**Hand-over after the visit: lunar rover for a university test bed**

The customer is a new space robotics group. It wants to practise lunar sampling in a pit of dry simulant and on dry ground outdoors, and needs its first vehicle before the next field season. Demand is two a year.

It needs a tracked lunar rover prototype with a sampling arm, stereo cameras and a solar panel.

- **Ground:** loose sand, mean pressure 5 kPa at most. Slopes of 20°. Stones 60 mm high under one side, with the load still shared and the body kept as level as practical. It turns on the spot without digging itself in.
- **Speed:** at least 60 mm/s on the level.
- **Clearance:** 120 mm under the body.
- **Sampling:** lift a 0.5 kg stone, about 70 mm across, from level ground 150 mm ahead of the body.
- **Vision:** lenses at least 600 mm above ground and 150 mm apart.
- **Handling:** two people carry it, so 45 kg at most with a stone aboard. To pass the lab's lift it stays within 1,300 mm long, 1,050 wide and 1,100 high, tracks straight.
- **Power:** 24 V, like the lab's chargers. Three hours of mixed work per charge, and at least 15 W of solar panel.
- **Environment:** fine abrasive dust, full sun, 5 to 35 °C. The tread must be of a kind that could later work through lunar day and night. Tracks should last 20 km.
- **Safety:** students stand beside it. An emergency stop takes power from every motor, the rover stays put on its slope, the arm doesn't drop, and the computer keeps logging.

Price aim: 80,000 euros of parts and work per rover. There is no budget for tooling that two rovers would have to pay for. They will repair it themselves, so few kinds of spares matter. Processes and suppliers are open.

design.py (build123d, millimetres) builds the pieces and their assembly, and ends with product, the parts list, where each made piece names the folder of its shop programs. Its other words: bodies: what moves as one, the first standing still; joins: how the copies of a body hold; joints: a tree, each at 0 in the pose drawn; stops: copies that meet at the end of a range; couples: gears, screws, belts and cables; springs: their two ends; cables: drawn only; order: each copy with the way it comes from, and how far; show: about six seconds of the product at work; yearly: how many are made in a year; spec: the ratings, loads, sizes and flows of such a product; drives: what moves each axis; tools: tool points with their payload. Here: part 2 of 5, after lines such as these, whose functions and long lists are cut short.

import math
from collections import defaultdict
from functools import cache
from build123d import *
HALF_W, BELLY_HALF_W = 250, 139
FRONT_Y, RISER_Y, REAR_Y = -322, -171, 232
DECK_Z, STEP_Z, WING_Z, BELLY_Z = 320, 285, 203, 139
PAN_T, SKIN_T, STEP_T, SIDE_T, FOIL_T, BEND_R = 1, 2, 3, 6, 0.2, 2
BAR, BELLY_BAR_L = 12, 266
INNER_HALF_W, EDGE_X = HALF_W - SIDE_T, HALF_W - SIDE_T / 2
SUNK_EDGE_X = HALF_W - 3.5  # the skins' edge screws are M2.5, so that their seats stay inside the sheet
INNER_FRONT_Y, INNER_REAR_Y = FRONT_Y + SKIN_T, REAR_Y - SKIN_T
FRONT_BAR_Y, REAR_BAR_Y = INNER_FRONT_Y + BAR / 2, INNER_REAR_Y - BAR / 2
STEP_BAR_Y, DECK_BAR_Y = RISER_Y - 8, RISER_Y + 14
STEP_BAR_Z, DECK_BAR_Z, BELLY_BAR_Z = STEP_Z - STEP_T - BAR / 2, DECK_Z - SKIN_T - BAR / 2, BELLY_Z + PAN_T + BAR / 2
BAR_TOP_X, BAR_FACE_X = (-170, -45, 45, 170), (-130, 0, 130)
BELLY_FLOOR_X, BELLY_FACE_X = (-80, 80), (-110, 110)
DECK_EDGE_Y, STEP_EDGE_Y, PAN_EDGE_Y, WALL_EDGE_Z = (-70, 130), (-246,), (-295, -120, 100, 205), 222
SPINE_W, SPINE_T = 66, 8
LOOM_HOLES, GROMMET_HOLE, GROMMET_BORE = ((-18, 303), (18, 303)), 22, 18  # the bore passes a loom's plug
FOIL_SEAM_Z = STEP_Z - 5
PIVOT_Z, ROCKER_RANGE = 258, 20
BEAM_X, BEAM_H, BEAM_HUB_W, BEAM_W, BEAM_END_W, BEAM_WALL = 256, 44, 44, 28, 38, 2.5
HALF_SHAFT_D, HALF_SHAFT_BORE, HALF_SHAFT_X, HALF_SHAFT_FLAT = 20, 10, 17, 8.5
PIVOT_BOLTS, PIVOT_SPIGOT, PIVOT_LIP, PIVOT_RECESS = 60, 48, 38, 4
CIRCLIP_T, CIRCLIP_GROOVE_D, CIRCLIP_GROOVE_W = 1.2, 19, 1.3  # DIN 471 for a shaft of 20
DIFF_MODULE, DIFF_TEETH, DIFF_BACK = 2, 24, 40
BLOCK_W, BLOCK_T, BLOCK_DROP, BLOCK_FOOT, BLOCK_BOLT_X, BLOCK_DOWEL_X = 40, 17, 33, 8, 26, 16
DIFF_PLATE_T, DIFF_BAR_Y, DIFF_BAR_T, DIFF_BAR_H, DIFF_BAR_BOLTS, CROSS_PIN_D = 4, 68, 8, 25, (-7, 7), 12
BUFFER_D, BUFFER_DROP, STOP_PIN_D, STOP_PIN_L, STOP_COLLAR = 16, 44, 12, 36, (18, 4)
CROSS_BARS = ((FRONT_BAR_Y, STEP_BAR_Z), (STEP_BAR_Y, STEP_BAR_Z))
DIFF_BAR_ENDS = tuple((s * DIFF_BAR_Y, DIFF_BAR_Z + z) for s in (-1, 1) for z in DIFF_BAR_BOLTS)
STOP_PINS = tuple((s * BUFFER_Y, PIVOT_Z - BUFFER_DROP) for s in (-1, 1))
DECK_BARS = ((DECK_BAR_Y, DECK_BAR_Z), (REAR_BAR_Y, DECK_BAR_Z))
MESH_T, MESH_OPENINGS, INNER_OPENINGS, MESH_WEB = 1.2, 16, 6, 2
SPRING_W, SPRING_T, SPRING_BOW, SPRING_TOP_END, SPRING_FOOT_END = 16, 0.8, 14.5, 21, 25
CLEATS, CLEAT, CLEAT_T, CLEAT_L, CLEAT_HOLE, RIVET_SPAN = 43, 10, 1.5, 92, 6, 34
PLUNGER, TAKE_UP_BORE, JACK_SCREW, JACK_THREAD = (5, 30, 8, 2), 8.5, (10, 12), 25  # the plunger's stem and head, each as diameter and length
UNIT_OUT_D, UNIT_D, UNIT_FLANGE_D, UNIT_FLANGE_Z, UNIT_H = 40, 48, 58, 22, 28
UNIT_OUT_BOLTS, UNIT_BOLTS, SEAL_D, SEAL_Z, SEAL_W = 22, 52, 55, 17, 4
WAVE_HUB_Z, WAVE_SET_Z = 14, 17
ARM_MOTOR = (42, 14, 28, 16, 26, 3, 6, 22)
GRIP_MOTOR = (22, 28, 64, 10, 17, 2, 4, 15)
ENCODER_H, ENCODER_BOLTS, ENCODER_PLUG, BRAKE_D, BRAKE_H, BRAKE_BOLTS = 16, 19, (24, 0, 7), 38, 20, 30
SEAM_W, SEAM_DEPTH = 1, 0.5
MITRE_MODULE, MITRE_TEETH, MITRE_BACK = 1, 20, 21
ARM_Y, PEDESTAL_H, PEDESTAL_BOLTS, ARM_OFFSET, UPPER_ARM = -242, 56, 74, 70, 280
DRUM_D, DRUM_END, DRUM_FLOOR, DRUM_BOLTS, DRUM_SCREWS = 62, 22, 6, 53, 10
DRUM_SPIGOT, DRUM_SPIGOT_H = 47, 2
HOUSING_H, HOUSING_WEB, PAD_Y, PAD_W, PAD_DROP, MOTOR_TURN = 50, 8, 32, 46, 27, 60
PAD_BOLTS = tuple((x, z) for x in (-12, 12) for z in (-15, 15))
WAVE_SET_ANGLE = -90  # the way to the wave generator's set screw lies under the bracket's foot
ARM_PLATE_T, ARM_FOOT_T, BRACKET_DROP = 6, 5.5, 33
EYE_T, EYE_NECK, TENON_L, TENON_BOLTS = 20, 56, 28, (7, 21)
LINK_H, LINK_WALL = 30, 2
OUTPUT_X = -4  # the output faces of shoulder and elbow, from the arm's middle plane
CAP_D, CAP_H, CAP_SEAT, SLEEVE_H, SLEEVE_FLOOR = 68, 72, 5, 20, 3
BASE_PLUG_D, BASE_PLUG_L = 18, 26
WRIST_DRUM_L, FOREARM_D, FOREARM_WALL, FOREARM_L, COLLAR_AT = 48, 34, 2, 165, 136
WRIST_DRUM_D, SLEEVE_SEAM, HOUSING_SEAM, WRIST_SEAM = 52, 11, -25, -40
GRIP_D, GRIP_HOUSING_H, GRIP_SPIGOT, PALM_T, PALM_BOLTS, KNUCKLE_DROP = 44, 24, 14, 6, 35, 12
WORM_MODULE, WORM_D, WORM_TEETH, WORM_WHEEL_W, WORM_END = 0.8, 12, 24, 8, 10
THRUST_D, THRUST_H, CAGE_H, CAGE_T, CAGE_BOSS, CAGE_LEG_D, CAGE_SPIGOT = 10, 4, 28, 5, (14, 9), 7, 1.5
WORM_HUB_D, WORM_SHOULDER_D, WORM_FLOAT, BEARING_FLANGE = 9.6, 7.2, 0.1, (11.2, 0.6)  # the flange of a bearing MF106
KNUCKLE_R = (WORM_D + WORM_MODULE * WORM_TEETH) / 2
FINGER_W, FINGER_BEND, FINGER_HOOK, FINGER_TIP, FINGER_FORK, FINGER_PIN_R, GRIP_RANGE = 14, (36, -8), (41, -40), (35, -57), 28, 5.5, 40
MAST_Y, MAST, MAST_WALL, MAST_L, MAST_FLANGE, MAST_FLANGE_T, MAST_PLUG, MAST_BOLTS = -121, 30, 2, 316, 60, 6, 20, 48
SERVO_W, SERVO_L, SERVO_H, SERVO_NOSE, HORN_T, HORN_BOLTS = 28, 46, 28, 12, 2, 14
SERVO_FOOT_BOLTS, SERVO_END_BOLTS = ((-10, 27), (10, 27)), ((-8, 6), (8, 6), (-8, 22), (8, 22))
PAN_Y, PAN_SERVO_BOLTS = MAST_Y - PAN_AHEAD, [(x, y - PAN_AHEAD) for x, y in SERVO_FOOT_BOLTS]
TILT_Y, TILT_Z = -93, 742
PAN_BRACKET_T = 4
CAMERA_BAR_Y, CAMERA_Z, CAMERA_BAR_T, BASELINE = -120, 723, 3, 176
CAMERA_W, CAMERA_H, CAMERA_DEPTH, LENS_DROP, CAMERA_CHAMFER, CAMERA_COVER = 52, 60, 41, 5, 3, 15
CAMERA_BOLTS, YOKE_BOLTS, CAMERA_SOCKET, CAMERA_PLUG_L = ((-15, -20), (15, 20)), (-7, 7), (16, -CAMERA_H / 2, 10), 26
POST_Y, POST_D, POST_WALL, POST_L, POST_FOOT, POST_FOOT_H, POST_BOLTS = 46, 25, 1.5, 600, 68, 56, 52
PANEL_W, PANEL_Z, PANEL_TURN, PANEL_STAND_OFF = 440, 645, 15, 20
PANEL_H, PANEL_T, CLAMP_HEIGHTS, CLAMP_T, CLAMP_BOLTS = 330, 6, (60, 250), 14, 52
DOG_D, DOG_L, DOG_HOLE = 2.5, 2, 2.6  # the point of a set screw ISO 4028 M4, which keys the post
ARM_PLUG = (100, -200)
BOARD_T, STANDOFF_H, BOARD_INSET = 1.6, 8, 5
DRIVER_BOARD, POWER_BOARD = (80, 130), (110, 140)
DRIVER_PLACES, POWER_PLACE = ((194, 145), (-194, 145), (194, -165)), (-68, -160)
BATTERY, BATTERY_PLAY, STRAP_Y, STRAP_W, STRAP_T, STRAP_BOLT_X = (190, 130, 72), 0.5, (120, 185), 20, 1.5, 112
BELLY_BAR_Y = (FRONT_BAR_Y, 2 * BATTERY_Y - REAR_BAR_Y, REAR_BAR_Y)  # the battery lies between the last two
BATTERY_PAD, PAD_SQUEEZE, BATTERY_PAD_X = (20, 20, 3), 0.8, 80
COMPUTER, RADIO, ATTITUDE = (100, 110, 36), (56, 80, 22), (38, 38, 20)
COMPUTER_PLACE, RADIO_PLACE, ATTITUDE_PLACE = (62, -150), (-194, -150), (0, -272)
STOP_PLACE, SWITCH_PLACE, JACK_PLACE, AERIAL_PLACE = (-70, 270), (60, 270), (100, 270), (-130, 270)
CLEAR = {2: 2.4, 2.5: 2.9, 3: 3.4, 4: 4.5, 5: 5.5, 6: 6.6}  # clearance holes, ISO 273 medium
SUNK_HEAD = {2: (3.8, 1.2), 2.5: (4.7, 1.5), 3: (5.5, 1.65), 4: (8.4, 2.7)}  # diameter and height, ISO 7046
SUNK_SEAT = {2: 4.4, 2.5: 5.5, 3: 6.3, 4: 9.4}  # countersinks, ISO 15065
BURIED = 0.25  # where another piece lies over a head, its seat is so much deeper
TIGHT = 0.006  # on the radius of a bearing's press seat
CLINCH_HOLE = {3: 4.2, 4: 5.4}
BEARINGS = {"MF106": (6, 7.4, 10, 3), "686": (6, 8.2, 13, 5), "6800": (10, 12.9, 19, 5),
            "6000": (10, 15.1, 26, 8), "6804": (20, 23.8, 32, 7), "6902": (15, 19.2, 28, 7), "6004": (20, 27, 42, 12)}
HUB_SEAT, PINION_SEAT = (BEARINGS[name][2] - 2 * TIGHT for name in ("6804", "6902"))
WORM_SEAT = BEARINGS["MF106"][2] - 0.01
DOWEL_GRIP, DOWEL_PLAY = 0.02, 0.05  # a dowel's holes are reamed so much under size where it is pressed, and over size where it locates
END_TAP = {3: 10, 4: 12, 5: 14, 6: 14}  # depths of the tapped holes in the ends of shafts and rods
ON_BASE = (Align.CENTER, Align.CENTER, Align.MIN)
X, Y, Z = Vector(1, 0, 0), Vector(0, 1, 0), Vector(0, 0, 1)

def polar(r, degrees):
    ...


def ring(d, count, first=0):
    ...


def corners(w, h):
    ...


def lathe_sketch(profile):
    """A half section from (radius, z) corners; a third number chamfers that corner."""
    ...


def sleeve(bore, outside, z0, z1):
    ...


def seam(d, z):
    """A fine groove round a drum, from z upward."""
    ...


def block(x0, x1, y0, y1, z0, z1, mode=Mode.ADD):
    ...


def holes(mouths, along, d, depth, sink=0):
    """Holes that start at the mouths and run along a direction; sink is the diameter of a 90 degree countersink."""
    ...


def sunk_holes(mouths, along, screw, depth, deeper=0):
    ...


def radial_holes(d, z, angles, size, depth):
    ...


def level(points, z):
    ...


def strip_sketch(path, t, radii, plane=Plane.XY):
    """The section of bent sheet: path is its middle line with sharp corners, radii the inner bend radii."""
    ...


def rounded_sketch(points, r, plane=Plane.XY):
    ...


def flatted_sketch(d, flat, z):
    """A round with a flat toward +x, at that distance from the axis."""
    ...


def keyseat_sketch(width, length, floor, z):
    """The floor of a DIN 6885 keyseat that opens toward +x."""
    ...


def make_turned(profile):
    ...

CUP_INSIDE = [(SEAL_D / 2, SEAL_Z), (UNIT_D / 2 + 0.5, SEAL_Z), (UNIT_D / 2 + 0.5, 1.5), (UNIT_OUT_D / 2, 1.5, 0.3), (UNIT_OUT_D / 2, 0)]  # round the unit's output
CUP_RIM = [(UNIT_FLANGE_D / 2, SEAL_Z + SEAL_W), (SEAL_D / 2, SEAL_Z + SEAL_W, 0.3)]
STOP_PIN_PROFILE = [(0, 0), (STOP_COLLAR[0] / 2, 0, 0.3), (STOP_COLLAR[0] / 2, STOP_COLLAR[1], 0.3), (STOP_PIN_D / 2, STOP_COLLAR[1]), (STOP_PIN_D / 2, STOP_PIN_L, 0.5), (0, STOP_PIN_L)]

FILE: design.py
def make_stop_pin():
    with BuildPart() as pin:
        revolve(lathe_sketch(STOP_PIN_PROFILE), Axis.Z)
        holes([(0, 0, 0)], Z, 6, END_TAP[6])
    return pin.part


HALF_SHAFT_END, BEAM_KEY_X, BEAM_KEY_L = BEAM_X + BEAM_HUB_W + 4, BEAM_X + BEAM_HUB_W / 2, 28
PIVOT_SEAT = PIVOT_RECESS - BEARINGS["6004"][3]
CIRCLIP_GROOVES = (INNER_HALF_W + PIVOT_SEAT - CIRCLIP_GROOVE_W, BEAM_X + BEAM_HUB_W)
HALF_SHAFT_PROFILE = [(HALF_SHAFT_BORE / 2, HALF_SHAFT_X), (HALF_SHAFT_D / 2, HALF_SHAFT_X, 0.8), (HALF_SHAFT_D / 2, HALF_SHAFT_END, 0.8), (HALF_SHAFT_BORE / 2, HALF_SHAFT_END)]


def make_half_shaft():
    """Two circlips shut bearing, spacer and beam in between them."""
    with BuildPart() as shaft:
        revolve(lathe_sketch(HALF_SHAFT_PROFILE), Axis.Z)
        for z in CIRCLIP_GROOVES:
            revolve(sleeve(CIRCLIP_GROOVE_D, HALF_SHAFT_D + 1, z, z + CIRCLIP_GROOVE_W), Axis.Z, mode=Mode.SUBTRACT)
        block(HALF_SHAFT_FLAT, 12, -8, 8, HALF_SHAFT_X, DIFF_BACK + 0.5, Mode.SUBTRACT)
        extrude(keyseat_sketch(6, BEAM_KEY_L, 6.5, BEAM_KEY_X), 4, mode=Mode.SUBTRACT)
    return shaft.part


STUB_BORE, STUB_END = CROSS_PIN_D + 0.04, DIFF_BACK + 20
PINION_STUB_PROFILE = [(STUB_BORE / 2, HALF_SHAFT_X, 0.3), (10, HALF_SHAFT_X, 0.5), (10, DIFF_BACK + 14), (11.5, DIFF_BACK + 14), (11.5, STUB_END, 0.5), (STUB_BORE / 2, STUB_END, 0.3)]
PIVOT_HOUSING_PROFILE = [(18, PIVOT_SEAT - 3), (24, PIVOT_SEAT - 3, 0.5), (24, -8), (35, -8, 0.5), (35, 0), (PIVOT_SPIGOT / 2 - 0.02, 0),
                         (PIVOT_SPIGOT / 2 - 0.02, PIVOT_RECESS - 0.2, 0.5), (21 - TIGHT, PIVOT_RECESS - 0.2, 0.5), (21 - TIGHT, PIVOT_SEAT), (18, PIVOT_SEAT)]
PIVOT_SPACER_L = BEAM_X - INNER_HALF_W - PIVOT_RECESS
PIVOT_SPACER_PROFILE = [(10.1, 0, 0.3), (13, 0, 0.3), (13, PIVOT_SPACER_L, 0.3), (10.1, PIVOT_SPACER_L, 0.3)]


def make_pinion_stub():
    with BuildPart() as stub:
        revolve(lathe_sketch(PINION_STUB_PROFILE), Axis.Z)
        block(HALF_SHAFT_FLAT, 12, -8, 8, HALF_SHAFT_X, DIFF_BACK + 0.5, Mode.SUBTRACT)
    return stub.part


def make_pivot_housing():
    """The seat of a sealed bearing 6004-2RS, whose outer ring lies between its shoulder and the side plate's lip."""
    with BuildPart() as housing:
        revolve(lathe_sketch(PIVOT_HOUSING_PROFILE), Axis.Z)
        holes(level(ring(PIVOT_BOLTS, 4, 45), -8), Z, 4, 8)
    return housing.part


def make_pivot_spacer():
    return make_turned(PIVOT_SPACER_PROFILE)


def make_bearing_block():
    """The seat of two bearings 6804."""
    with BuildPart() as pillow:
        with BuildSketch() as outline:
            Circle(BLOCK_W / 2)
            Rectangle(BLOCK_W, BLOCK_DROP, align=(Align.CENTER, Align.MAX))
            with Locations((0, BLOCK_FOOT / 2 - BLOCK_DROP)):
                Rectangle(2 * BLOCK_BOLT_X + 12, BLOCK_FOOT)
            fillet([v for v in outline.vertices() if abs(abs(v.X) - BLOCK_W / 2) < 0.01 and v.Y < -1], 3.5)
        extrude(amount=BLOCK_T)
        holes([(0, 0, 0)], Z, HUB_SEAT, 14, 32.6)
        holes([(0, 0, 0)], Z, 28, BLOCK_T)
        holes([(s * BLOCK_BOLT_X, -BLOCK_DROP, BLOCK_T / 2) for s in (-1, 1)], Y, CLEAR[4], BLOCK_FOOT)
        holes([(s * BLOCK_DOWEL_X, -BLOCK_DROP, BLOCK_T / 2) for s in (-1, 1)], Y, 3 + DOWEL_PLAY, 7)
    return pillow.part


BLOCK_BOLTS = corners(2 * BLOCK_BOLT_X, 2 * DIFF_BACK + BLOCK_T) + corners(2 * DIFF_BACK + BLOCK_T, 2 * BLOCK_BOLT_X)
DIFF_PLATE_BOLTS = corners(2 * BAR_TOP_X[2], 2 * DIFF_BAR_Y)
DIFF_BAR_DOWELS = [(0, s * DIFF_BAR_Y) for s in (-1, 1)]
DIFF_DOWELS = corners(2 * BLOCK_DOWEL_X, 2 * DIFF_BACK + BLOCK_T) + corners(2 * DIFF_BACK + BLOCK_T, 2 * BLOCK_DOWEL_X) + DIFF_BAR_DOWELS


def make_differential_plate():
    with BuildPart() as plate:
        with BuildSketch():
            RectangleRounded(2 * (DIFF_BACK + BLOCK_T) + 2, 2 * DIFF_BAR_Y + BAR + 2, 5)
            RectangleRounded(66, 66, 10, mode=Mode.SUBTRACT)
        extrude(amount=DIFF_PLATE_T)
        holes(level(BLOCK_BOLTS, 0), Z, 4, DIFF_PLATE_T)
        holes(level(DIFF_PLATE_BOLTS, 0), Z, CLEAR[3], DIFF_PLATE_T)
        holes(level(DIFF_DOWELS, 0), Z, 3 - DOWEL_GRIP, DIFF_PLATE_T)
    return plate.part


# ================================================================ Body

SIDE_OUTLINE = [(INNER_FRONT_Y, WING_Z + PAN_T), (INNER_REAR_Y, WING_Z + PAN_T), (INNER_REAR_Y, DECK_Z - SKIN_T), (RISER_Y + 10, DECK_Z - SKIN_T),
                (RISER_Y + 7, DECK_Z - SKIN_T - 3), (RISER_Y + 7, STEP_Z - STEP_T), (INNER_FRONT_Y, STEP_Z - STEP_T)]
SIDE_POCKETS = ((-304, -250, 218, 268), (-245, -154, 218, 268), (-148, -80, 218, 304), (-75, -41, 256, 304),
                (41, 75, 256, 304), (80, 146, 218, 304), (151, 214, 218, 304))  # from y, to y, bottom, top
SIDE_SKIN = 1.5


def make_left_side_plate():
    """x is the rover's y, y its z, and z runs outward."""
    with BuildPart() as plate:
        with BuildSketch() as outline:
            Polygon(*SIDE_OUTLINE, align=None)
            fillet(outline.vertices().sort_by_distance((*SIDE_OUTLINE[5], 0))[0], 4.5)
        extrude(amount=SIDE_T)
        with BuildSketch():
            for y0, y1, bottom, top in SIDE_POCKETS:
                with Locations(((y0 + y1) / 2, (bottom + top) / 2)):
                    RectangleRounded(y1 - y0, top - bottom, 7)
        extrude(amount=SIDE_T - SIDE_SKIN, mode=Mode.SUBTRACT)
        holes([(0, PIVOT_Z, 0)], Z, PIVOT_SPIGOT, PIVOT_RECESS)
        holes([(0, PIVOT_Z, 0)], Z, PIVOT_LIP, SIDE_T)
        holes(level(LOOM_HOLES, 0), Z, GROMMET_HOLE, SIDE_T)
        holes(level(STOP_PINS, 0), Z, CLEAR[6], SIDE_T)
        sunk_holes(level([*CROSS_BARS, *DECK_BARS, *DIFF_BAR_ENDS, *[(y, PIVOT_Z + z) for y, z in ring(PIVOT_BOLTS, 4, 45)]], SIDE_T), -Z, 4, SIDE_T)
        holes([(y, WING_Z + PAN_T, SIDE_T / 2) for y in PAN_EDGE_Y], Y, 3, 9)
        edge = SUNK_EDGE_X - INNER_HALF_W
        holes([(y, DECK_Z - SKIN_T, edge) for y in DECK_EDGE_Y] + [(y, STEP_Z - STEP_T, edge) for y in STEP_EDGE_Y], -Y, 2.5, 9)
        holes([(INNER_FRONT_Y, WALL_EDGE_Z, edge)], X, 2.5, 9)
        holes([(INNER_REAR_Y, WALL_EDGE_Z, edge)], -X, 2.5, 9)
    return plate.part


def make_right_side_plate():
    with BuildPart() as plate:
        add(make_left_side_plate())
        mirror(about=Plane.XY, mode=Mode.REPLACE)
    return plate.part


SPINE_BOLT_X = (-20, 20)
DIFF_BAR_HOLE, DIFF_BAR_HOLE_X = 14, (22, *range(68, 223, 22))  # they lighten it
BELLY_BAR_HOLE, BELLY_BAR_HOLE_X = 8, (*range(6, 67, 12), 95, 123)  # they lighten it


def make_cross_bar():
    with BuildPart() as bar:
        Box(2 * INNER_HALF_W, BAR, BAR)
        for s in (-1, 1):
            holes([(s * INNER_HALF_W, 0, 0)], X * -s, 4, 12)
        holes([(x, 0, BAR / 2) for x in BAR_TOP_X], -Z, 3, BAR)
        holes([(x, BAR / 2, 0) for x in BAR_FACE_X], -Y, 3, BAR)
    return bar.part


def make_deck_bar():
    with BuildPart() as bar:
        add(make_cross_bar())
        sunk_holes([(x, BAR / 2, (BAR - SPINE_T) / 2) for x in SPINE_BOLT_X], -Y, 3, BAR, BURIED)
    return bar.part


def make_differential_bar():
    """It stands on edge, because the pair holds the body against pitching."""
    with BuildPart() as bar:
        Box(2 * INNER_HALF_W, DIFF_BAR_T, DIFF_BAR_H)
        for s in (-1, 1):
            holes([(s * INNER_HALF_W, 0, z) for z in DIFF_BAR_BOLTS], X * -s, 4, 12)
        holes([(x, 0, -DIFF_BAR_H / 2) for x in BAR_TOP_X[1:3]], Z, 3, END_TAP[3])
        holes([(0, 0, -DIFF_BAR_H / 2)], Z, 3 + DOWEL_PLAY, 7)
        holes([(s * x, DIFF_BAR_T / 2, 0) for s in (-1, 1) for x in DIFF_BAR_HOLE_X], -Y, DIFF_BAR_HOLE, DIFF_BAR_T)
    return bar.part


def make_belly_bar():
    with BuildPart() as bar:
        Box(BELLY_BAR_L, BAR, BAR)
        holes([(x, 0, BAR / 2) for x in BELLY_FLOOR_X], -Z, 3, BAR)
        holes([(x, BAR / 2, 0) for x in BELLY_FACE_X], -Y, 3, BAR)
        holes([(s * x, BAR / 2, 0) for s in (-1, 1) for x in BELLY_BAR_HOLE_X], -Y, BELLY_BAR_HOLE, BAR)
    return bar.part


MAST_FOOT_BOLTS = [(x, MAST_Y + y) for x, y in corners(MAST_BOLTS, MAST_BOLTS)]
POST_FOOT_BOLTS = [(x, POST_Y + y) for x, y in corners(POST_BOLTS, POST_BOLTS)]
LEAD_HOLE = 16
DECK_LEAD_HOLE = LEAD_HOLE + 1  # the lead bushes are pressed into the spine and pass the deck with room


def make_deck_spine():
    """It lies under the deck and takes the screws of mast and post."""
    front, rear = DECK_BAR_Y + BAR / 2, REAR_BAR_Y - BAR / 2
    with BuildPart() as spine:
        block(-SPINE_W / 2, SPINE_W / 2, front, rear, 0, SPINE_T)
        with BuildSketch():
            for y0, y1 in ((MAST_Y + 40, POST_Y - 42), (POST_Y + 42, rear - 18)):
                with Locations((0, (y0 + y1) / 2)):
                    RectangleRounded(SPINE_W - 20, y1 - y0, 8)
        extrude(amount=SPINE_T, mode=Mode.SUBTRACT)
        holes(level(MAST_FOOT_BOLTS + POST_FOOT_BOLTS, 0), Z, 4, SPINE_T)
        holes([(0, MAST_Y, 0), (0, POST_Y, 0)], Z, LEAD_HOLE, SPINE_T)
        for y, way in ((front, Y), (rear, -Y)):
            holes([(x, y, SPINE_T / 2) for x in SPINE_BOLT_X], way, 3, 11)
    return spine.part


DECK_PATH = [(INNER_REAR_Y, DECK_Z - SKIN_T / 2), (RISER_Y + SKIN_T / 2, DECK_Z - SKIN_T / 2), (RISER_Y + SKIN_T / 2, STEP_Z - STEP_T + 0.5)]
DECK_SCREWS, DECK_EDGE_SCREWS = [(x, y) for x in BAR_TOP_X for y, _ in DECK_BARS], [(s * SUNK_EDGE_X, y) for s in (-1, 1) for y in DECK_EDGE_Y]
STEP_SCREWS, STEP_EDGE_SCREWS = [(x, y) for x in BAR_TOP_X for y, _ in CROSS_BARS], [(s * SUNK_EDGE_X, y) for s in (-1, 1) for y in STEP_EDGE_Y]
WALL_EDGE_SCREWS = [(s * SUNK_EDGE_X, WALL_EDGE_Z) for s in (-1, 1)]
ARM_FOOT_BOLTS = [(x, ARM_Y + y) for x, y in ring(PEDESTAL_BOLTS, 6, 30)]


def make_deck():
    with BuildPart() as deck:
        extrude(strip_sketch(DECK_PATH, SKIN_T, BEND_R, Plane.YZ), HALF_W, both=True)
        sunk_holes(level(DECK_SCREWS, DECK_Z), -Z, 3, SKIN_T)
        sunk_holes(level(DECK_EDGE_SCREWS, DECK_Z), -Z, 2.5, SKIN_T)
        holes(level(MAST_FOOT_BOLTS + POST_FOOT_BOLTS, DECK_Z), -Z, CLEAR[4], SKIN_T)
        holes([(0, MAST_Y, DECK_Z), (0, POST_Y, DECK_Z)], -Z, DECK_LEAD_HOLE, SKIN_T)
    return deck.part


def make_step_plate():
    with BuildPart() as plate:
        block(-HALF_W, HALF_W, INNER_FRONT_Y, RISER_Y - 0.5, 0, STEP_T)
        sunk_holes(level(STEP_SCREWS, STEP_T), -Z, 3, STEP_T)
        sunk_holes(level(STEP_EDGE_SCREWS, STEP_T), -Z, 2.5, STEP_T)
        holes(level(ARM_FOOT_BOLTS, 0), Z, CLINCH_HOLE[4], STEP_T)
        holes([(*ARM_PLUG, 0)], Z, 20.2, STEP_T)  # panel hole of an M20 circular socket
    return plate.part


def wall_outline(top):
    half = [(BELLY_HALF_W, BELLY_Z), (BELLY_HALF_W, WING_Z), (HALF_W, WING_Z), (HALF_W, top)]
    return half + [(-x, z) for x, z in reversed(half)]


def wall_screws(bar_z):
    return [(x, bar_z) for x in BAR_FACE_X] + [(x, BELLY_BAR_Z) for x in BELLY_FACE_X]


REAR_HOLES = ((STOP_PLACE, 22.3), (SWITCH_PLACE, 12.2), (JACK_PLACE, 12.2), (AERIAL_PLACE, 6.5))  # IEC 60947 button, two M12 bushes, SMA


def make_front_wall():
    with BuildPart() as wall:
        extrude(rounded_sketch(wall_outline(STEP_Z - STEP_T), 1), SKIN_T, Z)
        sunk_holes(level(wall_screws(STEP_BAR_Z), SKIN_T), -Z, 3, SKIN_T)
        sunk_holes(level(WALL_EDGE_SCREWS, SKIN_T), -Z, 2.5, SKIN_T)
    return wall.part


def make_rear_wall():
    with BuildPart() as wall:
        extrude(rounded_sketch(wall_outline(DECK_Z - SKIN_T), 1), SKIN_T, Z)
        sunk_holes(level(wall_screws(DECK_BAR_Z), 0), Z, 3, SKIN_T)
        sunk_holes(level(WALL_EDGE_SCREWS, 0), Z, 2.5, SKIN_T)
        for place, d in REAR_HOLES:
            holes([(*place, 0)], Z, d, SKIN_T)
    return wall.part


def hat(top_half, foot_half, top, foot):
    """The middle line of a hat section."""
    return [(-foot_half, foot), (-top_half, foot), (-top_half, top), (top_half, top), (top_half, foot), (foot_half, foot)]


def board_holes(size, place=(0, 0)):
    return [(place[0] + x, place[1] + y) for x, y in corners(size[0] - 2 * BOARD_INSET, size[1] - 2 * BOARD_INSET)]


def ear_holes(size, place=(0, 0)):
    return [(place[0], place[1] + s * (size[1] / 2 + 5)) for s in (-1, 1)]


PAN_PATH = hat(BELLY_HALF_W - PAN_T / 2, HALF_W, BELLY_Z + PAN_T / 2, WING_Z + PAN_T / 2)
STRAP_H = BATTERY[2] + BATTERY_PAD[2] - PAD_SQUEEZE
STRAP_PATH = hat(BATTERY[0] / 2 + 1, STRAP_BOLT_X + 7, STRAP_H + STRAP_T / 2, STRAP_T / 2)
STRAP_BOLTS = [(s * STRAP_BOLT_X, y) for s in (-1, 1) for y in STRAP_Y]
PAN_NUTS = level(STRAP_BOLTS + ear_holes(COMPUTER, COMPUTER_PLACE) + ear_holes(ATTITUDE, ATTITUDE_PLACE), BELLY_Z) + level(ear_holes(RADIO, RADIO_PLACE), WING_Z)
PAN_STANDOFFS = level(board_holes(POWER_BOARD, POWER_PLACE), BELLY_Z) + level([p for place in DRIVER_PLACES for p in board_holes(DRIVER_BOARD, place)], WING_Z)
PAN_EDGE_SCREWS = [(s * EDGE_X, y, WING_Z) for s in (-1, 1) for y in PAN_EDGE_Y]
PAN_BAR_SCREWS = [(x, y, BELLY_Z) for x in BELLY_FLOOR_X for y in BELLY_BAR_Y]


def make_floor_pan():
    with BuildPart() as pan:
        extrude(strip_sketch(PAN_PATH, PAN_T, BEND_R, Plane.XZ.offset(-INNER_FRONT_Y)), INNER_REAR_Y - INNER_FRONT_Y, Y)
        holes(PAN_NUTS + PAN_STANDOFFS, Z, CLINCH_HOLE[3], PAN_T)
        holes(PAN_EDGE_SCREWS + PAN_BAR_SCREWS, Z, CLEAR[3], PAN_T)
    return pan.part


def make_battery_strap():
    with BuildPart() as strap:
        extrude(strip_sketch(STRAP_PATH, STRAP_T, BEND_R, Plane.XZ), STRAP_W / 2, both=True)
        holes([(s * STRAP_BOLT_X, 0, 0) for s in (-1, 1)], Z, CLEAR[3], STRAP_T)
    return strap.part


DECK_FOIL_PATH = [(REAR_Y, DECK_Z + FOIL_T / 2), (RISER_Y - FOIL_T / 2, DECK_Z + FOIL_T / 2), (RISER_Y - FOIL_T / 2, STEP_Z)]
STEP_FOIL_PATH = [(RISER_Y - 0.5, STEP_Z + FOIL_T / 2), (FRONT_Y - FOIL_T / 2, STEP_Z + FOIL_T / 2), (FRONT_Y - FOIL_T / 2, FOIL_SEAM_Z)]


def make_deck_foil():
    with BuildPart() as foil:
        extrude(strip_sketch(DECK_FOIL_PATH, FOIL_T, BEND_R + 1, Plane.YZ), HALF_W, both=True)
        with BuildSketch(Plane.XY.offset(DECK_Z)):
            for y, foot in ((MAST_Y, MAST_FLANGE), (POST_Y, POST_FOOT)):
                with Locations((0, y)):
                    RectangleRounded(foot + 1, foot + 1, 3)
        extrude(amount=1, mode=Mode.SUBTRACT)
    return foil.part


def make_front_foil():
    with BuildPart() as foil:
        extrude(rounded_sketch(wall_outline(FOIL_SEAM_Z - 0.3), 1), FOIL_T, Z)
    return foil.part


def make_rear_foil():
    """It leaves the wall's screws free, and comes off with the wall."""
    with BuildPart() as foil:
        extrude(rounded_sketch(wall_outline(DECK_Z), 1), FOIL_T, Z)
        holes(level(wall_screws(DECK_BAR_Z), 0), Z, SUNK_SEAT[3] + 0.7, FOIL_T)
        holes(level(WALL_EDGE_SCREWS, 0), Z, SUNK_SEAT[2.5], FOIL_T)
        for place, d in REAR_HOLES:
            holes([(*place, 0)], Z, d + 0.5, FOIL_T)
    return foil.part


def make_step_foil():
    with BuildPart() as foil:
        extrude(strip_sketch(STEP_FOIL_PATH, FOIL_T, BEND_R + 1, Plane.YZ), HALF_W, both=True)
        holes([(0, ARM_Y, STEP_Z)], Z, PEDESTAL_BOLTS + 11, 1)
        holes([(*ARM_PLUG, STEP_Z)], Z, 27, 1)
    return foil.part


def make_side_foil():
    outline = [(FRONT_Y, WING_Z), (REAR_Y, WING_Z), (REAR_Y, DECK_Z), (RISER_Y, DECK_Z), (RISER_Y, STEP_Z), (FRONT_Y, STEP_Z)]
    with BuildPart() as foil:
        extrude(rounded_sketch(outline, 3), FOIL_T / 2, both=True)
        holes([(0, PIVOT_Z, -1)], Z, PIVOT_LIP + 2, 2)
        holes(level(LOOM_HOLES, -1), Z, GROMMET_HOLE + 6, 2)
        holes(level(STOP_PINS, -1), Z, STOP_COLLAR[0] + 1, 2)
    return foil.part


def make_board(size):
    with BuildPart() as board:
        Box(*size, BOARD_T, align=ON_BASE)
        holes(level(board_holes(size), 0), Z, 3.2, BOARD_T)
    return board.part


def make_driver_board():
    return make_board(DRIVER_BOARD)


def make_power_board():
    return make_board(POWER_BOARD)

# ================================================================ Arm. Pedestal and drums have the reducer's output face at z = 0.

PEDESTAL_PROFILE = [(0, -DRUM_FLOOR), (26.5, -DRUM_FLOOR), (26.5, -PEDESTAL_H, 0.5), (PEDESTAL_BOLTS / 2 + 5, -PEDESTAL_H), (PEDESTAL_BOLTS / 2 + 5, 5 - PEDESTAL_H, 1),
                    (33, 5 - PEDESTAL_H), (UNIT_FLANGE_D / 2, 18 - PEDESTAL_H), *CUP_RIM, *CUP_INSIDE, (0, 0)]
JOINT_DRUM_PROFILE = [(0, -DRUM_FLOOR), (22, -DRUM_FLOOR), (22, -DRUM_END - DRUM_SPIGOT_H, 0.3), (DRUM_SPIGOT / 2 - 0.03, -DRUM_END - DRUM_SPIGOT_H, 0.5),
                      (DRUM_SPIGOT / 2 - 0.03, -DRUM_END), (DRUM_D / 2, -DRUM_END, 0.5), (DRUM_D / 2, UNIT_H - 0.5, 0.3),
                      (UNIT_FLANGE_D / 2 + 0.5, UNIT_H - 0.5, 0.3), (UNIT_FLANGE_D / 2 + 0.5, SEAL_Z + SEAL_W), CUP_RIM[1], *CUP_INSIDE, (0, 0)]
WRIST_DRUM_PROFILE = [(0, -DRUM_FLOOR), (FOREARM_D / 2 + 0.1, -DRUM_FLOOR), (FOREARM_D / 2 + 0.1, -WRIST_DRUM_L, 0.5), (22, -WRIST_DRUM_L), (WRIST_DRUM_D / 2, 5 - WRIST_DRUM_L),
                      (WRIST_DRUM_D / 2, SEAL_Z - 2), (UNIT_FLANGE_D / 2, SEAL_Z - 2, 0.5), *CUP_RIM, *CUP_INSIDE, (0, 0)]
BASE_CAP_PROFILE = [(0, CAP_H - 2), (30.05, CAP_H - 2), (30.05, 0, 0.5), (CAP_D / 2, 0, 0.5), (CAP_D / 2, CAP_H - 24), (CAP_D / 2 - 1, CAP_H - 23), (CAP_D / 2 - 1, CAP_H, 0.5), (0, CAP_H)]
WRIST_SLEEVE_PROFILE = [(ARM_MOTOR[0] / 2 + 0.15, 0), (DRUM_D / 2, 0, 0.5), (DRUM_D / 2, SLEEVE_H, 0.3), (DRUM_D / 2 - 1.5, SLEEVE_H, 0.3),
                        (DRUM_D / 2 - 1.5, SLEEVE_FLOOR), (ARM_MOTOR[0] / 2 + 0.15, SLEEVE_FLOOR, 0.3)]
WRIST_SET_Z, WRIST_SET_ANGLES = 14 - WRIST_DRUM_L, (120, 240)
CAP_SET_Z, CAP_SET_ANGLES, CAP_LEAD_Z, CAP_LEAD_ANGLE = CAP_SEAT - 2, (30, 150), CAP_SEAT + ARM_MOTOR[2] + BRAKE_H + ENCODER_PLUG[2], MOTOR_TURN
ARM_UNIT_BOLTS = ring(UNIT_BOLTS, 4, 22.5)


def make_drum(profile):
    with BuildPart() as drum:
        revolve(lathe_sketch(profile), Axis.Z)
        holes(level(ring(UNIT_OUT_BOLTS, 6), 0), -Z, CLEAR[4], DRUM_FLOOR)
    return drum.part


def make_pedestal():
    with BuildPart() as pedestal:
        add(make_drum(PEDESTAL_PROFILE))
        holes(level(ring(PEDESTAL_BOLTS, 6, 30), -PEDESTAL_H), Z, CLEAR[4], 5)
    return pedestal.part


def make_joint_drum():
    with BuildPart() as drum:
        add(make_drum(JOINT_DRUM_PROFILE))
        holes(level(ring(DRUM_BOLTS, DRUM_SCREWS), -DRUM_END), Z, 3, 8)
    return drum.part


def make_wrist_drum():
    with BuildPart() as drum:
        add(make_drum(WRIST_DRUM_PROFILE))
        radial_holes(WRIST_DRUM_D, WRIST_SET_Z, WRIST_SET_ANGLES, 4, 10)
        seam(WRIST_DRUM_D, WRIST_SEAM)
    return drum.part


def make_wrist_sleeve():
    """The forearm's upper end, in which the wrist motor stands."""
    with BuildPart() as guard:
        revolve(lathe_sketch(WRIST_SLEEVE_PROFILE), Axis.Z)
        holes(level(ARM_UNIT_BOLTS, 0), Z, CLEAR[3], SLEEVE_FLOOR)
        seam(DRUM_D, SLEEVE_SEAM)
    return guard.part


def make_base_cap():
    with BuildPart() as cap:
        revolve(lathe_sketch(BASE_CAP_PROFILE), Axis.Z)
        radial_holes(CAP_D, CAP_SET_Z, CAP_SET_ANGLES, 3, 5)
        radial_holes(CAP_D, CAP_LEAD_Z, [CAP_LEAD_ANGLE], BASE_PLUG_D + 1, 7)  # the plug goes in from outside
    return cap.part


def motor_seat():
    """The web between a reducer (at z = 0) and its motor."""
    holes([(0, 0, 0)], Z, UNIT_OUT_D, 2.5)
    holes([(0, 0, 0)], Z, ARM_MOTOR[3], HOUSING_WEB)
    sunk_holes(level(ring(ARM_MOTOR[4], 3, MOTOR_TURN), 2.5), Z, 3, HOUSING_WEB, BURIED)


def make_joint_housing():
    """Turret and forearm share it. The reducer's flange lies at z = 0, the bracket's pad toward -y."""
    foot = HOUSING_WEB - HOUSING_H
    with BuildPart() as housing:
        with BuildSketch(Plane.XY.offset(foot)) as outline:
            Circle(DRUM_D / 2)
            with BuildLine():
                Polyline(polar(DRUM_D / 2, -20), (PAD_W / 2, -PAD_Y), (-PAD_W / 2, -PAD_Y), polar(DRUM_D / 2, 200), close=True)
            make_face()
        extrude(amount=HOUSING_H - CAP_SEAT)
        with BuildSketch(Plane.XY.offset(HOUSING_SEAM)):
            Circle(DRUM_D)
            offset(outline.sketch_local, -SEAM_DEPTH, mode=Mode.SUBTRACT)
        extrude(amount=SEAM_W, mode=Mode.SUBTRACT)
        Cylinder(30, HOUSING_WEB, align=ON_BASE)
        holes([(0, 0, foot)], Z, UNIT_FLANGE_D + 0.6, -foot)
        motor_seat()
        holes(level(ARM_UNIT_BOLTS, 0), Z, CLEAR[3], HOUSING_WEB)
        holes([(x, -PAD_Y, HOUSING_WEB - PAD_DROP + z) for x, z in PAD_BOLTS], Y, 4, 12)
        radial_holes(2 * PAD_Y, WAVE_SET_Z - UNIT_H, [WAVE_SET_ANGLE], 5, 6)
    return housing.part


def make_arm_bracket():
    """An angle between a housing's pad and a drum's end, for shoulder and elbow. The drum's axis is z, its end face z = 0; the pad lies toward +x."""
    r, back, drop = DRUM_D / 2, ARM_OFFSET - PAD_Y, BRACKET_DROP
    upper = math.degrees(math.atan2(21 - drop, back) + math.acos(r / math.hypot(back, 21 - drop)))
    lower = 270 - math.degrees(math.acos(r / (drop + 21)))
    with BuildPart() as bracket:
        with BuildSketch():
            Circle(r)
            Polygon((0, -drop - 21), (back, -drop - 21), (back, 21 - drop), polar(r, upper - 3), polar(r, lower + 3), align=None)
        extrude(amount=ARM_PLATE_T)
        block(back - ARM_FOOT_T, back, -drop - 21, 21 - drop, ARM_PLATE_T - PAD_W, 0)
        holes(level(ring(DRUM_BOLTS, DRUM_SCREWS), 0), Z, CLEAR[3], ARM_PLATE_T)
        holes([(0, 0, 0)], Z, DRUM_SPIGOT, DRUM_SPIGOT_H + 0.3)
        sunk_holes([(back - ARM_FOOT_T, z - drop, x - OUTPUT_X - DRUM_END) for x, z in PAD_BOLTS], X, 4, ARM_FOOT_T)
    return bracket.part


def make_link_eye():
    """An end of the upper arm: the reducer lies on z = 0, and the tenon points to +x."""
    with BuildPart() as eye:
        with BuildSketch() as outline:
            Circle(DRUM_D / 2)
            neck = [(EYE_NECK - 12, LINK_H / 2 + 2), (EYE_NECK, LINK_H / 2 + 2)]
            Polygon(polar(DRUM_D / 2, -68), *[(x, -y) for x, y in neck], *neck[::-1], polar(DRUM_D / 2, 68), align=None)
            fillet(outline.vertices().filter_by_position(Axis.X, EYE_NECK - 13, EYE_NECK - 11), 12)
        extrude(amount=EYE_T)
        wall = LINK_WALL + 0.1
        block(EYE_NECK, EYE_NECK + TENON_L, wall - LINK_H / 2, LINK_H / 2 - wall, wall, EYE_T - wall)
        holes([(0, 0, EYE_T)], -Z, ARM_MOTOR[0] + 2, EYE_T - HOUSING_WEB)
        motor_seat()
        holes(level(ARM_UNIT_BOLTS, 0), Z, CLEAR[3], EYE_T)
        holes([(EYE_NECK + x, 0, 0) for x in TENON_BOLTS], Z, 3, EYE_T)
    return eye.part


LINK_TUBE_L = UPPER_ARM - 2 * EYE_NECK
LINK_BOLT_X = [s * (LINK_TUBE_L / 2 - x) for s in (-1, 1) for x in TENON_BOLTS]


def make_link_tube():
    with BuildPart() as tube:
        Box(LINK_TUBE_L, LINK_H, EYE_T)
        Box(LINK_TUBE_L, LINK_H - 2 * LINK_WALL, EYE_T - 2 * LINK_WALL, mode=Mode.SUBTRACT)
        for s in (-1, 1):
            sunk_holes([(x, 0, s * EYE_T / 2) for x in LINK_BOLT_X], Z * -s, 3, LINK_WALL)
    return tube.part


GRIP_SCREW_ANGLES, FOREARM_LEAD = (60, 180, 300), (0, -52)  # the lead's hole: angle and z; it faces the loop in the middle of the wrist's range


def make_forearm_tube():
    with BuildPart() as tube:
        revolve(sleeve(FOREARM_D - 2 * FOREARM_WALL, FOREARM_D, -FOREARM_L, 0), Axis.Z)
        radial_holes(FOREARM_D, GRIP_SPIGOT / 2 - FOREARM_L, GRIP_SCREW_ANGLES, CLEAR[3], 3)
        radial_holes(FOREARM_D, FOREARM_LEAD[1], FOREARM_LEAD[:1], 10, 4)
    return tube.part


def make_collar():
    """A slit clamp on the forearm, with a plain boss."""
    with BuildPart() as collar:
        with BuildSketch():
            Circle(22)
            with Locations((21, 0)):
                RectangleRounded(14, 26, 3)
            with Locations((-24, 0)):
                RectangleRounded(14, 12, 2)
            Circle(FOREARM_D / 2 + 0.05, mode=Mode.SUBTRACT)
            with Locations((-24, 0)):
                Rectangle(16, 1.5, mode=Mode.SUBTRACT)
        extrude(amount=8, both=True)
        holes([(-26, 6, 0)], -Y, CLEAR[3], 12)
    return collar.part


GRIP_HOUSING_PROFILE = [(11.25, -GRIP_HOUSING_H, 0.3), (GRIP_D / 2, -GRIP_HOUSING_H, 0.5), (GRIP_D / 2, -14), (FOREARM_D / 2, 0),
                        (FOREARM_D / 2 - FOREARM_WALL - 0.1, 0), (FOREARM_D / 2 - FOREARM_WALL - 0.1, GRIP_SPIGOT, 0.5), (11.25, GRIP_SPIGOT, 0.3)]
LUG_T, LUG_FROM, LUG_TO = 3, 11, 20


def make_gripper_housing():
    with BuildPart() as housing:
        revolve(lathe_sketch(GRIP_HOUSING_PROFILE), Axis.Z)
        radial_holes(FOREARM_D - 2 * FOREARM_WALL, GRIP_SPIGOT / 2, GRIP_SCREW_ANGLES, 3, 5)
        holes(level(ring(PALM_BOLTS, 3, 60), -GRIP_HOUSING_H), Z, 3, 8)
    return housing.part


def make_palm():
    """The gripper motor stands on it, with its pilot in one bore with the worm's upper bearing; three pairs of lugs hang below."""
    with BuildPart() as palm:
        with BuildSketch():
            Circle(GRIP_D / 2 + 1)
        extrude(amount=-PALM_T)
        with BuildSketch(Plane.XY.offset(-PALM_T)):
            with PolarLocations((LUG_FROM + LUG_TO) / 2, 3):
                with GridLocations(0, FINGER_W + 0.4 + LUG_T, 1, 2):
                    Rectangle(LUG_TO - LUG_FROM, LUG_T)
        extrude(amount=-KNUCKLE_DROP - 5)
        holes([(0, 0, -PALM_T)], Z, WORM_SEAT, PALM_T, WORM_SEAT + 0.4)
        holes(level(ring(PALM_BOLTS, 3, 60), -PALM_T), Z, CAGE_LEG_D + DOWEL_PLAY, CAGE_SPIGOT)
        sunk_holes(level(ring(GRIP_MOTOR[4], 3), -PALM_T), Z, 2, PALM_T, BURIED)
        holes(level(ring(PALM_BOLTS, 3, 60), 0), -Z, CLEAR[3], PALM_T)
        with PolarLocations(KNUCKLE_R, 3):
            holes([(0, 12, KNUCKLE_Z)], -Y, 4 - DOWEL_GRIP, 24)
    return palm.part


KNUCKLE_Z, CAGE_BOSS_Z = -PALM_T - KNUCKLE_DROP, CAGE_BOSS[1] - CAGE_H - PALM_T
THRUST_Z = KNUCKLE_Z - WORM_END - THRUST_H
WORM_BEARING_Z = (-PALM_T - BEARING_FLANGE[1], CAGE_BOSS_Z + BEARING_FLANGE[1])  # the faces toward the thread


def make_worm_cage():
    """Its three legs stand in sockets of the palm. It holds the worm's lower bearing and thrust bearing, and keeps the sample off the gears."""
    with BuildPart() as cage:
        with BuildSketch() as outline:
            RegularPolygon(PALM_BOLTS / 2 + 8, 3, rotation=60)
            fillet(outline.vertices(), 4)
        extrude(amount=CAGE_T)
        with Locations(*ring(PALM_BOLTS, 3, 60)):
            Cylinder(CAGE_LEG_D / 2, CAGE_H + CAGE_SPIGOT, align=ON_BASE)
        Cylinder(CAGE_BOSS[0] / 2, CAGE_BOSS[1], align=ON_BASE)
        holes([(0, 0, CAGE_BOSS[1])], -Z, WORM_SEAT, CAGE_BOSS_Z - THRUST_Z, WORM_SEAT + 0.4)
        holes(level(ring(PALM_BOLTS, 3, 60), 0), Z, CLEAR[3], CAGE_H + CAGE_SPIGOT)
    return cage.part


def make_finger():
    """It turns about z; its fork takes a worm wheel, and its tip hooks under a stone's widest line."""
    (bend_x, bend_y), (hook_x, hook_y), (tip_x, tip_y) = FINGER_BEND, FINGER_HOOK, FINGER_TIP
    with BuildPart() as finger:
        with BuildSketch() as outline:
            Circle(7.5)
            Polygon((0, -7.5), (bend_x - 3, bend_y - 3), FINGER_HOOK, FINGER_TIP, (tip_x + 3, tip_y), (hook_x + 5, hook_y), (bend_x + 3, bend_y + 4), polar(7.5, 74), align=None)
            fillet([v for v in outline.vertices() if v.X > 20 and v.Y > tip_y + 1], 3.5)
        extrude(amount=FINGER_W / 2, both=True)
        block(-8, FINGER_FORK, -12, 9, -WORM_WHEEL_W / 2 - 0.1, WORM_WHEEL_W / 2 + 0.1, Mode.SUBTRACT)
        holes([(0, 0, FINGER_W / 2)], -Z, 4.05, FINGER_W)
        holes([(FINGER_PIN_R, 0, FINGER_W / 2)], -Z, 2.5 - DOWEL_GRIP, FINGER_W)
    return finger.part


# ================================================================ Mast, head and panel

MAST_PLUG_W, MAST_SCREW_Z, MAST_LEAD_Z = MAST - 2 * MAST_WALL - 0.2, MAST_PLUG / 2, MAST_L - 34
MAST_BORE, BUSH_BORE = 16, 14  # they pass the plugs of cameras, servos and panel


def make_mast_flange():
    """One at each end of the mast; the upper one carries the pan servo."""
    with BuildPart() as flange:
        with BuildSketch():
            RectangleRounded(MAST_FLANGE, MAST_FLANGE, 3)
        extrude(amount=MAST_FLANGE_T)
        with BuildSketch():
            RectangleRounded(MAST_PLUG_W, MAST_PLUG_W, 2)
        extrude(amount=MAST_FLANGE_T + MAST_PLUG)
        holes([(0, 0, 0)], Z, MAST_BORE, MAST_FLANGE_T + MAST_PLUG)
        holes(level(corners(MAST_BOLTS, MAST_BOLTS), 0), Z, CLEAR[4], MAST_FLANGE_T)
        holes(level(PAN_SERVO_BOLTS, 0), Z, CLEAR[3], MAST_FLANGE_T)
        holes([(MAST_PLUG_W / 2, 0, MAST_FLANGE_T + MAST_SCREW_Z)], -X, 3, MAST_PLUG_W)
    return flange.part


def make_mast():
    with BuildPart() as mast:
        Box(MAST, MAST, MAST_L, align=ON_BASE)
        Box(MAST - 2 * MAST_WALL, MAST - 2 * MAST_WALL, MAST_L, align=ON_BASE, mode=Mode.SUBTRACT)
        for s in (-1, 1):
            sunk_holes([(s * MAST / 2, 0, z) for z in (MAST_SCREW_Z, MAST_L - MAST_SCREW_Z)], X * -s, 3, MAST_WALL)
            holes([(s * MAST / 2, 0, MAST_LEAD_Z)], X * -s, BUSH_BORE, MAST_WALL)
        holes([(0, MAST / 2, MAST_LEAD_Z)], -Y, BUSH_BORE, MAST_WALL)
    return mast.part


PAN_Z = DECK_Z + MAST_L + 2 * MAST_FLANGE_T + SERVO_H + HORN_T
PAN_BRACKET_BACK = TILT_Y - PAN_Y + SERVO_L - SERVO_NOSE
PAN_BRACKET_PATH = [(-12, PAN_BRACKET_T / 2), (PAN_BRACKET_BACK + PAN_BRACKET_T / 2, PAN_BRACKET_T / 2), (PAN_BRACKET_BACK + PAN_BRACKET_T / 2, TILT_Z - PAN_Z + SERVO_W / 2)]
YOKE_HALF, YOKE_REACH, YOKE_W = SERVO_H / 2 + HORN_T + SKIN_T / 2, TILT_Y - CAMERA_BAR_Y - CAMERA_BAR_T, 22
YOKE_PATH = [(-YOKE_HALF, 12), (-YOKE_HALF, SKIN_T / 2 - YOKE_REACH), (YOKE_HALF, SKIN_T / 2 - YOKE_REACH), (YOKE_HALF, 12)]


def make_pan_bracket():
    with BuildPart() as bracket:
        extrude(strip_sketch(PAN_BRACKET_PATH, PAN_BRACKET_T, PAN_BRACKET_T, Plane.YZ), SERVO_H / 2, both=True)
        holes(level(ring(HORN_BOLTS, 4, 45), 0), Z, CLEAR[2.5], PAN_BRACKET_T)
        holes([(x - SERVO_H / 2, PAN_BRACKET_BACK, TILT_Z - PAN_Z + z) for z, x in SERVO_END_BOLTS], Y, CLEAR[2.5], PAN_BRACKET_T)
    return bracket.part


def make_tilt_yoke():
    with BuildPart() as yoke:
        extrude(strip_sketch(YOKE_PATH, SKIN_T, BEND_R), YOKE_W / 2, both=True)
        holes([(-YOKE_HALF - SKIN_T, y, z) for y, z in ring(HORN_BOLTS, 4, 45)], X, CLEAR[2.5], 2 * (YOKE_HALF + SKIN_T))
        holes([(x, -YOKE_REACH, 0) for x in YOKE_BOLTS], Y, CLEAR[3], SKIN_T)
    return yoke.part


CAMERA_SCREWS = [(s * BASELINE / 2 + x, z) for s in (-1, 1) for x, z in CAMERA_BOLTS]
BAR_FOIL_W = BASELINE - CAMERA_W - 1
BAR_FOIL_R = 0.3
BAR_FOIL_PATH = [(-CAMERA_H / 2, FOIL_T / 2), (CAMERA_H / 2 + BAR_FOIL_R, FOIL_T / 2), (CAMERA_H / 2 + BAR_FOIL_R, -CAMERA_BAR_T)]


def make_camera_bar():
    with BuildPart() as bar:
        with BuildSketch():
            RectangleRounded(BASELINE + CAMERA_W - 4, CAMERA_H, 3)
        extrude(amount=CAMERA_BAR_T)
        holes(level(CAMERA_SCREWS, 0), Z, CLEAR[3], CAMERA_BAR_T)
        holes([(x, TILT_Z - CAMERA_Z, 0) for x in YOKE_BOLTS], Z, 3, CAMERA_BAR_T)
    return bar.part


def make_bar_foil():
    """It is folded over the bar's top edge."""
    with BuildPart() as foil:
        extrude(strip_sketch(BAR_FOIL_PATH, FOIL_T, BAR_FOIL_R, Plane.YZ), BAR_FOIL_W / 2, both=True)
    return foil.part


CAMERA_FOIL_HALF = [(CAMERA_W / 2 - CAMERA_CHAMFER + FOIL_T / 2, FOIL_T / 2), (CAMERA_W / 2 + FOIL_T / 2, FOIL_T / 2 - CAMERA_CHAMFER)]
CAMERA_FOIL_PATH = [(-x, z) for x, z in reversed(CAMERA_FOIL_HALF)] + CAMERA_FOIL_HALF


def make_camera_foil():
    """It is folded down over the camera's chamfers."""
    with BuildPart() as foil:
        extrude(strip_sketch(CAMERA_FOIL_PATH, FOIL_T, BAR_FOIL_R, Plane.XZ), CAMERA_DEPTH / 2, both=True)
    return foil.part


POST_SET_Z, POST_SET_ANGLE, POST_BOSS_D, POST_RIB_T, POST_RIB_H = (20, 44), 135, 38, 4, 38
POST_FOOT_PROFILE = [(0, 0), (0.7 * POST_FOOT, 0), (0.7 * POST_FOOT, MAST_FLANGE_T), (POST_FOOT / 2 - 1, MAST_FLANGE_T), (POST_BOSS_D / 2, POST_RIB_H), (POST_BOSS_D / 2, POST_FOOT_H, 1), (0, POST_FOOT_H)]


def make_post_foot():
    """A socket on a square flange, with four ribs."""
    with BuildPart() as foot:
        with BuildSketch():
            RectangleRounded(POST_FOOT, POST_FOOT, 3)
        extrude(amount=MAST_FLANGE_T)
        with BuildSketch() as ribbed:
            Circle(POST_BOSS_D / 2)
            Rectangle(POST_FOOT, POST_RIB_T)
            Rectangle(POST_RIB_T, POST_FOOT)
            fillet(ribbed.vertices().sort_by_distance((0, 0, 0))[:8], 5.5)
        extrude(amount=POST_FOOT_H)
        revolve(lathe_sketch(POST_FOOT_PROFILE), Axis.Z, mode=Mode.INTERSECT)
        holes([(0, 0, POST_FOOT_H)], -Z, POST_D + 0.2, POST_FOOT_H - MAST_FLANGE_T, POST_D + 0.8)
        holes([(0, 0, 0)], Z, LEAD_HOLE, MAST_FLANGE_T)
        holes(level(corners(POST_BOLTS, POST_BOLTS), 0), Z, CLEAR[4], MAST_FLANGE_T)
        for z in POST_SET_Z:
            radial_holes(POST_BOSS_D, z, [POST_SET_ANGLE], 4, 8)
    return foot.part


def make_post():
    """Its two holes take the dog points of foot and lower clamp, and so fix the panel's angle and height."""
    with BuildPart() as post:
        revolve(sleeve(POST_D - 2 * POST_WALL, POST_D, 0, POST_L), Axis.Z)
        for z, angle in ((POST_SET_Z[0], POST_SET_ANGLE), (PANEL_Z + CLAMP_HEIGHTS[0] - DECK_Z, 90 + PANEL_TURN)):
            radial_holes(POST_D, z - MAST_FLANGE_T, [angle], DOG_HOLE, 2 * POST_WALL)
    return post.part


def make_panel_clamp():
    with BuildPart() as clamp:
        with BuildSketch() as outline:
            Circle(19)
            Rectangle(38, PANEL_STAND_OFF, align=(Align.CENTER, Align.MAX))
            with Locations((0, 3 - PANEL_STAND_OFF)):
                Rectangle(CLAMP_BOLTS + 12, 6)
            fillet([v for v in outline.vertices() if abs(abs(v.X) - 19) < 0.01 and v.Y < -1], 3.5)
        extrude(amount=CLAMP_T / 2, both=True)
        holes([(0, 0, CLAMP_T / 2)], -Z, POST_D + 0.2, CLAMP_T)
        holes([(s * CLAMP_BOLTS / 2, -PANEL_STAND_OFF, 0) for s in (-1, 1)], Y, CLEAR[4], 6)
        holes([(0, 19, 0)], -Y, 4, 8)
    return clamp.part


# ================================================================ Bought parts

def make_screw(kind, d, length):
    """kind: cap (ISO 4762), button (ISO 7380), sunk (ISO 7046), set (ISO 4026) or dog (ISO 4028)."""
    r, (rim, neck) = d / 2, SUNK_HEAD.get(d, (0, 0))
    head = {"cap": [(r, 0), (CAP_HEAD[d] / 2, 0), (CAP_HEAD[d] / 2, d, d / 10), (0, d)],
            "button": [(r, 0), (0.95 * d, 0), (0.95 * d, 0.12 * d), (0.45 * d, 0.55 * d), (0, 0.55 * d)],
            "sunk": [(r, -neck), (rim / 2, rim / 2 - r - neck), (rim / 2, 0), (0, 0)]}.get(kind, [(r, 0), (0, 0)])
    point = [(DOG_D / 2, -length, 0.3), (DOG_D / 2, DOG_L - length), (r, DOG_L - length, 0.12 * d)] if kind == "dog" else [(r, -length, 0.12 * d)]
    with BuildPart() as screw:
        revolve(lathe_sketch([(0, -length), *point, *head]), Axis.Z)
        with BuildSketch(Plane.XY.offset(head[-1][1])):
            RegularPolygon((0.46 if kind == "cap" else 0.3) * d, 6)
        extrude(amount=-0.4 * d, mode=Mode.SUBTRACT)
    return screw.part


CAP_HEAD = {2: 3.8, 2.5: 4.5, 3: 5.5, 4: 7, 5: 8.5, 6: 10, 10: 16}
RIVET_GRIP = CLEAT_T + MESH_T + SPRING_T
CLEVIS_PIN = [(0, 0), (PLUNGER[2] / 2, 0, 0.3), (PLUNGER[2] / 2, PLUNGER[3]), (PLUNGER[0] / 2, PLUNGER[3]), (PLUNGER[0] / 2, PLUNGER[3] + PLUNGER[1], 0.5), (0, PLUNGER[3] + PLUNGER[1])]


def make_rivet():
    head = [(1, 0), (1.75, 0), (0.8, 1.1), (0, 1.1)]
    return make_turned([(r, -RIVET_GRIP - z) for r, z in reversed(head)] + head)


def make_ring(bore, outside, width):
    with BuildPart() as piece:
        revolve(sleeve(bore, outside, 0, width), Axis.Z)
    return piece.part


def raceway(r, width):
    return [(r, 0), (r, width / 2 - 1), (r + 0.6, width / 2 - 0.4), (r + 0.6, width / 2 + 0.4), (r, width / 2 + 1), (r, width)]


def make_inner_ring(name):
    bore, race, _, width = BEARINGS[name]
    return make_turned([(bore / 2, 0), *raceway(race / 2, width), (bore / 2, width)])


def make_outer_ring(name):
    _, race, outside, width = BEARINGS[name]
    return make_turned([(outside / 2, width, 0.3), (outside / 2, 0, 0.3), *raceway(race / 2 + 0.05, width)])


def make_flanged_ring(name):
    (_, race, outside, width), (flange, t) = BEARINGS[name], BEARING_FLANGE
    return make_turned([(outside / 2, width, 0.2), (outside / 2, t), (flange / 2, t), (flange / 2, 0), *raceway(race / 2 + 0.05, width)])


def make_lip_seal(bore, outside, width):
    return make_turned([(bore / 2 + 1, 0), (outside / 2, 0), (outside / 2, width), (bore / 2, width), (bore / 2, width - 1)])


def make_dowel(d, length):
    return make_turned([(0, 0), (d / 2, 0, 0.3), (d / 2, length, 0.3), (0, length)])


def make_circlip():
    with BuildPart() as clip:
        with BuildSketch():
            Circle(12)
            with Locations((11.5, 0)):
                RectangleRounded(5, 10, 1.5)
                Rectangle(8, 2, mode=Mode.SUBTRACT)
                with GridLocations(0, 6, 1, 2):
                    Circle(1, mode=Mode.SUBTRACT)
            Circle(CIRCLIP_GROOVE_D / 2, mode=Mode.SUBTRACT)
        extrude(amount=CIRCLIP_T)
    return clip.part


def make_key(width, length):
    with BuildPart() as key:
        extrude(keyseat_sketch(width, length, 0, 0), width)
    return key.part


def make_nut(d, flats, height):
    with BuildPart() as nut:
        with BuildSketch():
            RegularPolygon(flats / 2, 6, major_radius=False)
            Circle(d / 2, mode=Mode.SUBTRACT)
        extrude(amount=height)
    return nut.part


def make_clinch_nut(d, outside, height):
    return make_turned([(d / 2, -0.9), (CLINCH_HOLE[d] / 2, -0.9), (CLINCH_HOLE[d] / 2, 0), (outside / 2, 0), (outside / 2, height), (d / 2, height)])


def make_bevel_blank(module, teeth, mate, face, hub, back, turn=0):
    """A straight bevel gear with its apex at the origin and its hub toward +z; a tooth stands turn pitches from +x."""
    cone = math.atan2(teeth, mate)
    reach, base = module * teeth / 2 / math.sin(cone), math.asin(math.sin(cone) * math.cos(math.radians(20)))
    root, tip = cone - 1.25 * module / reach, cone + module / reach
    involute = lambda a: math.acos(math.cos(a) / math.cos(base)) / math.sin(base) - math.acos(math.tan(base) / math.tan(a)) if a > base else 0
    half = lambda a: (math.pi / 2 - 0.06) / teeth + involute(cone) - involute(a)
    flank = [root, (root + 2 * cone) / 3, (2 * cone + tip) / 3, tip + 0.002]
    star = [polar(math.tan(a), 360 * (k + turn) / teeth + s * math.degrees(half(a))) for k in range(teeth) for s in (-1, 1) for a in flank[::-s]]
    on_cone = lambda distance, a: (distance * math.sin(a), distance * math.cos(a))
    low = root - module / reach
    with BuildPart() as gear:
        loft([rounded_sketch([(x * z, y * z) for x, y in star], 0, Plane.XY.offset(z)) for z in (1, back)], ruled=True)
        revolve(lathe_sketch([on_cone(reach - face, low), on_cone(reach - face, tip), on_cone(reach, tip), on_cone(reach, low)]), Axis.Z, mode=Mode.INTERSECT)
        front, heel = on_cone(reach - face, root - 0.01), on_cone(reach, root - 0.01)
        revolve(lathe_sketch([(0, math.floor(front[1])), (front[0] - 1, math.floor(front[1])), front, heel, (heel[0] - 1, heel[1] + 1.5), (hub[0][0], heel[1] + 1.5), *hub, (0, back)]), Axis.Z)
    return gear.part


def make_set_gear(blank, d, flat, set_z, set_d):
    """A gear with a flatted bore and a set screw over the flat."""
    with BuildPart() as gear:
        add(blank)
        extrude(flatted_sketch(d + 0.02, flat + 0.01, 0), 50, mode=Mode.SUBTRACT)
        holes([(0, 0, set_z)], X, set_d, 20)
    return gear.part


MITRE_SET_Z, DIFF_SET_Z = MITRE_BACK - 4.5, DIFF_BACK - 6.5
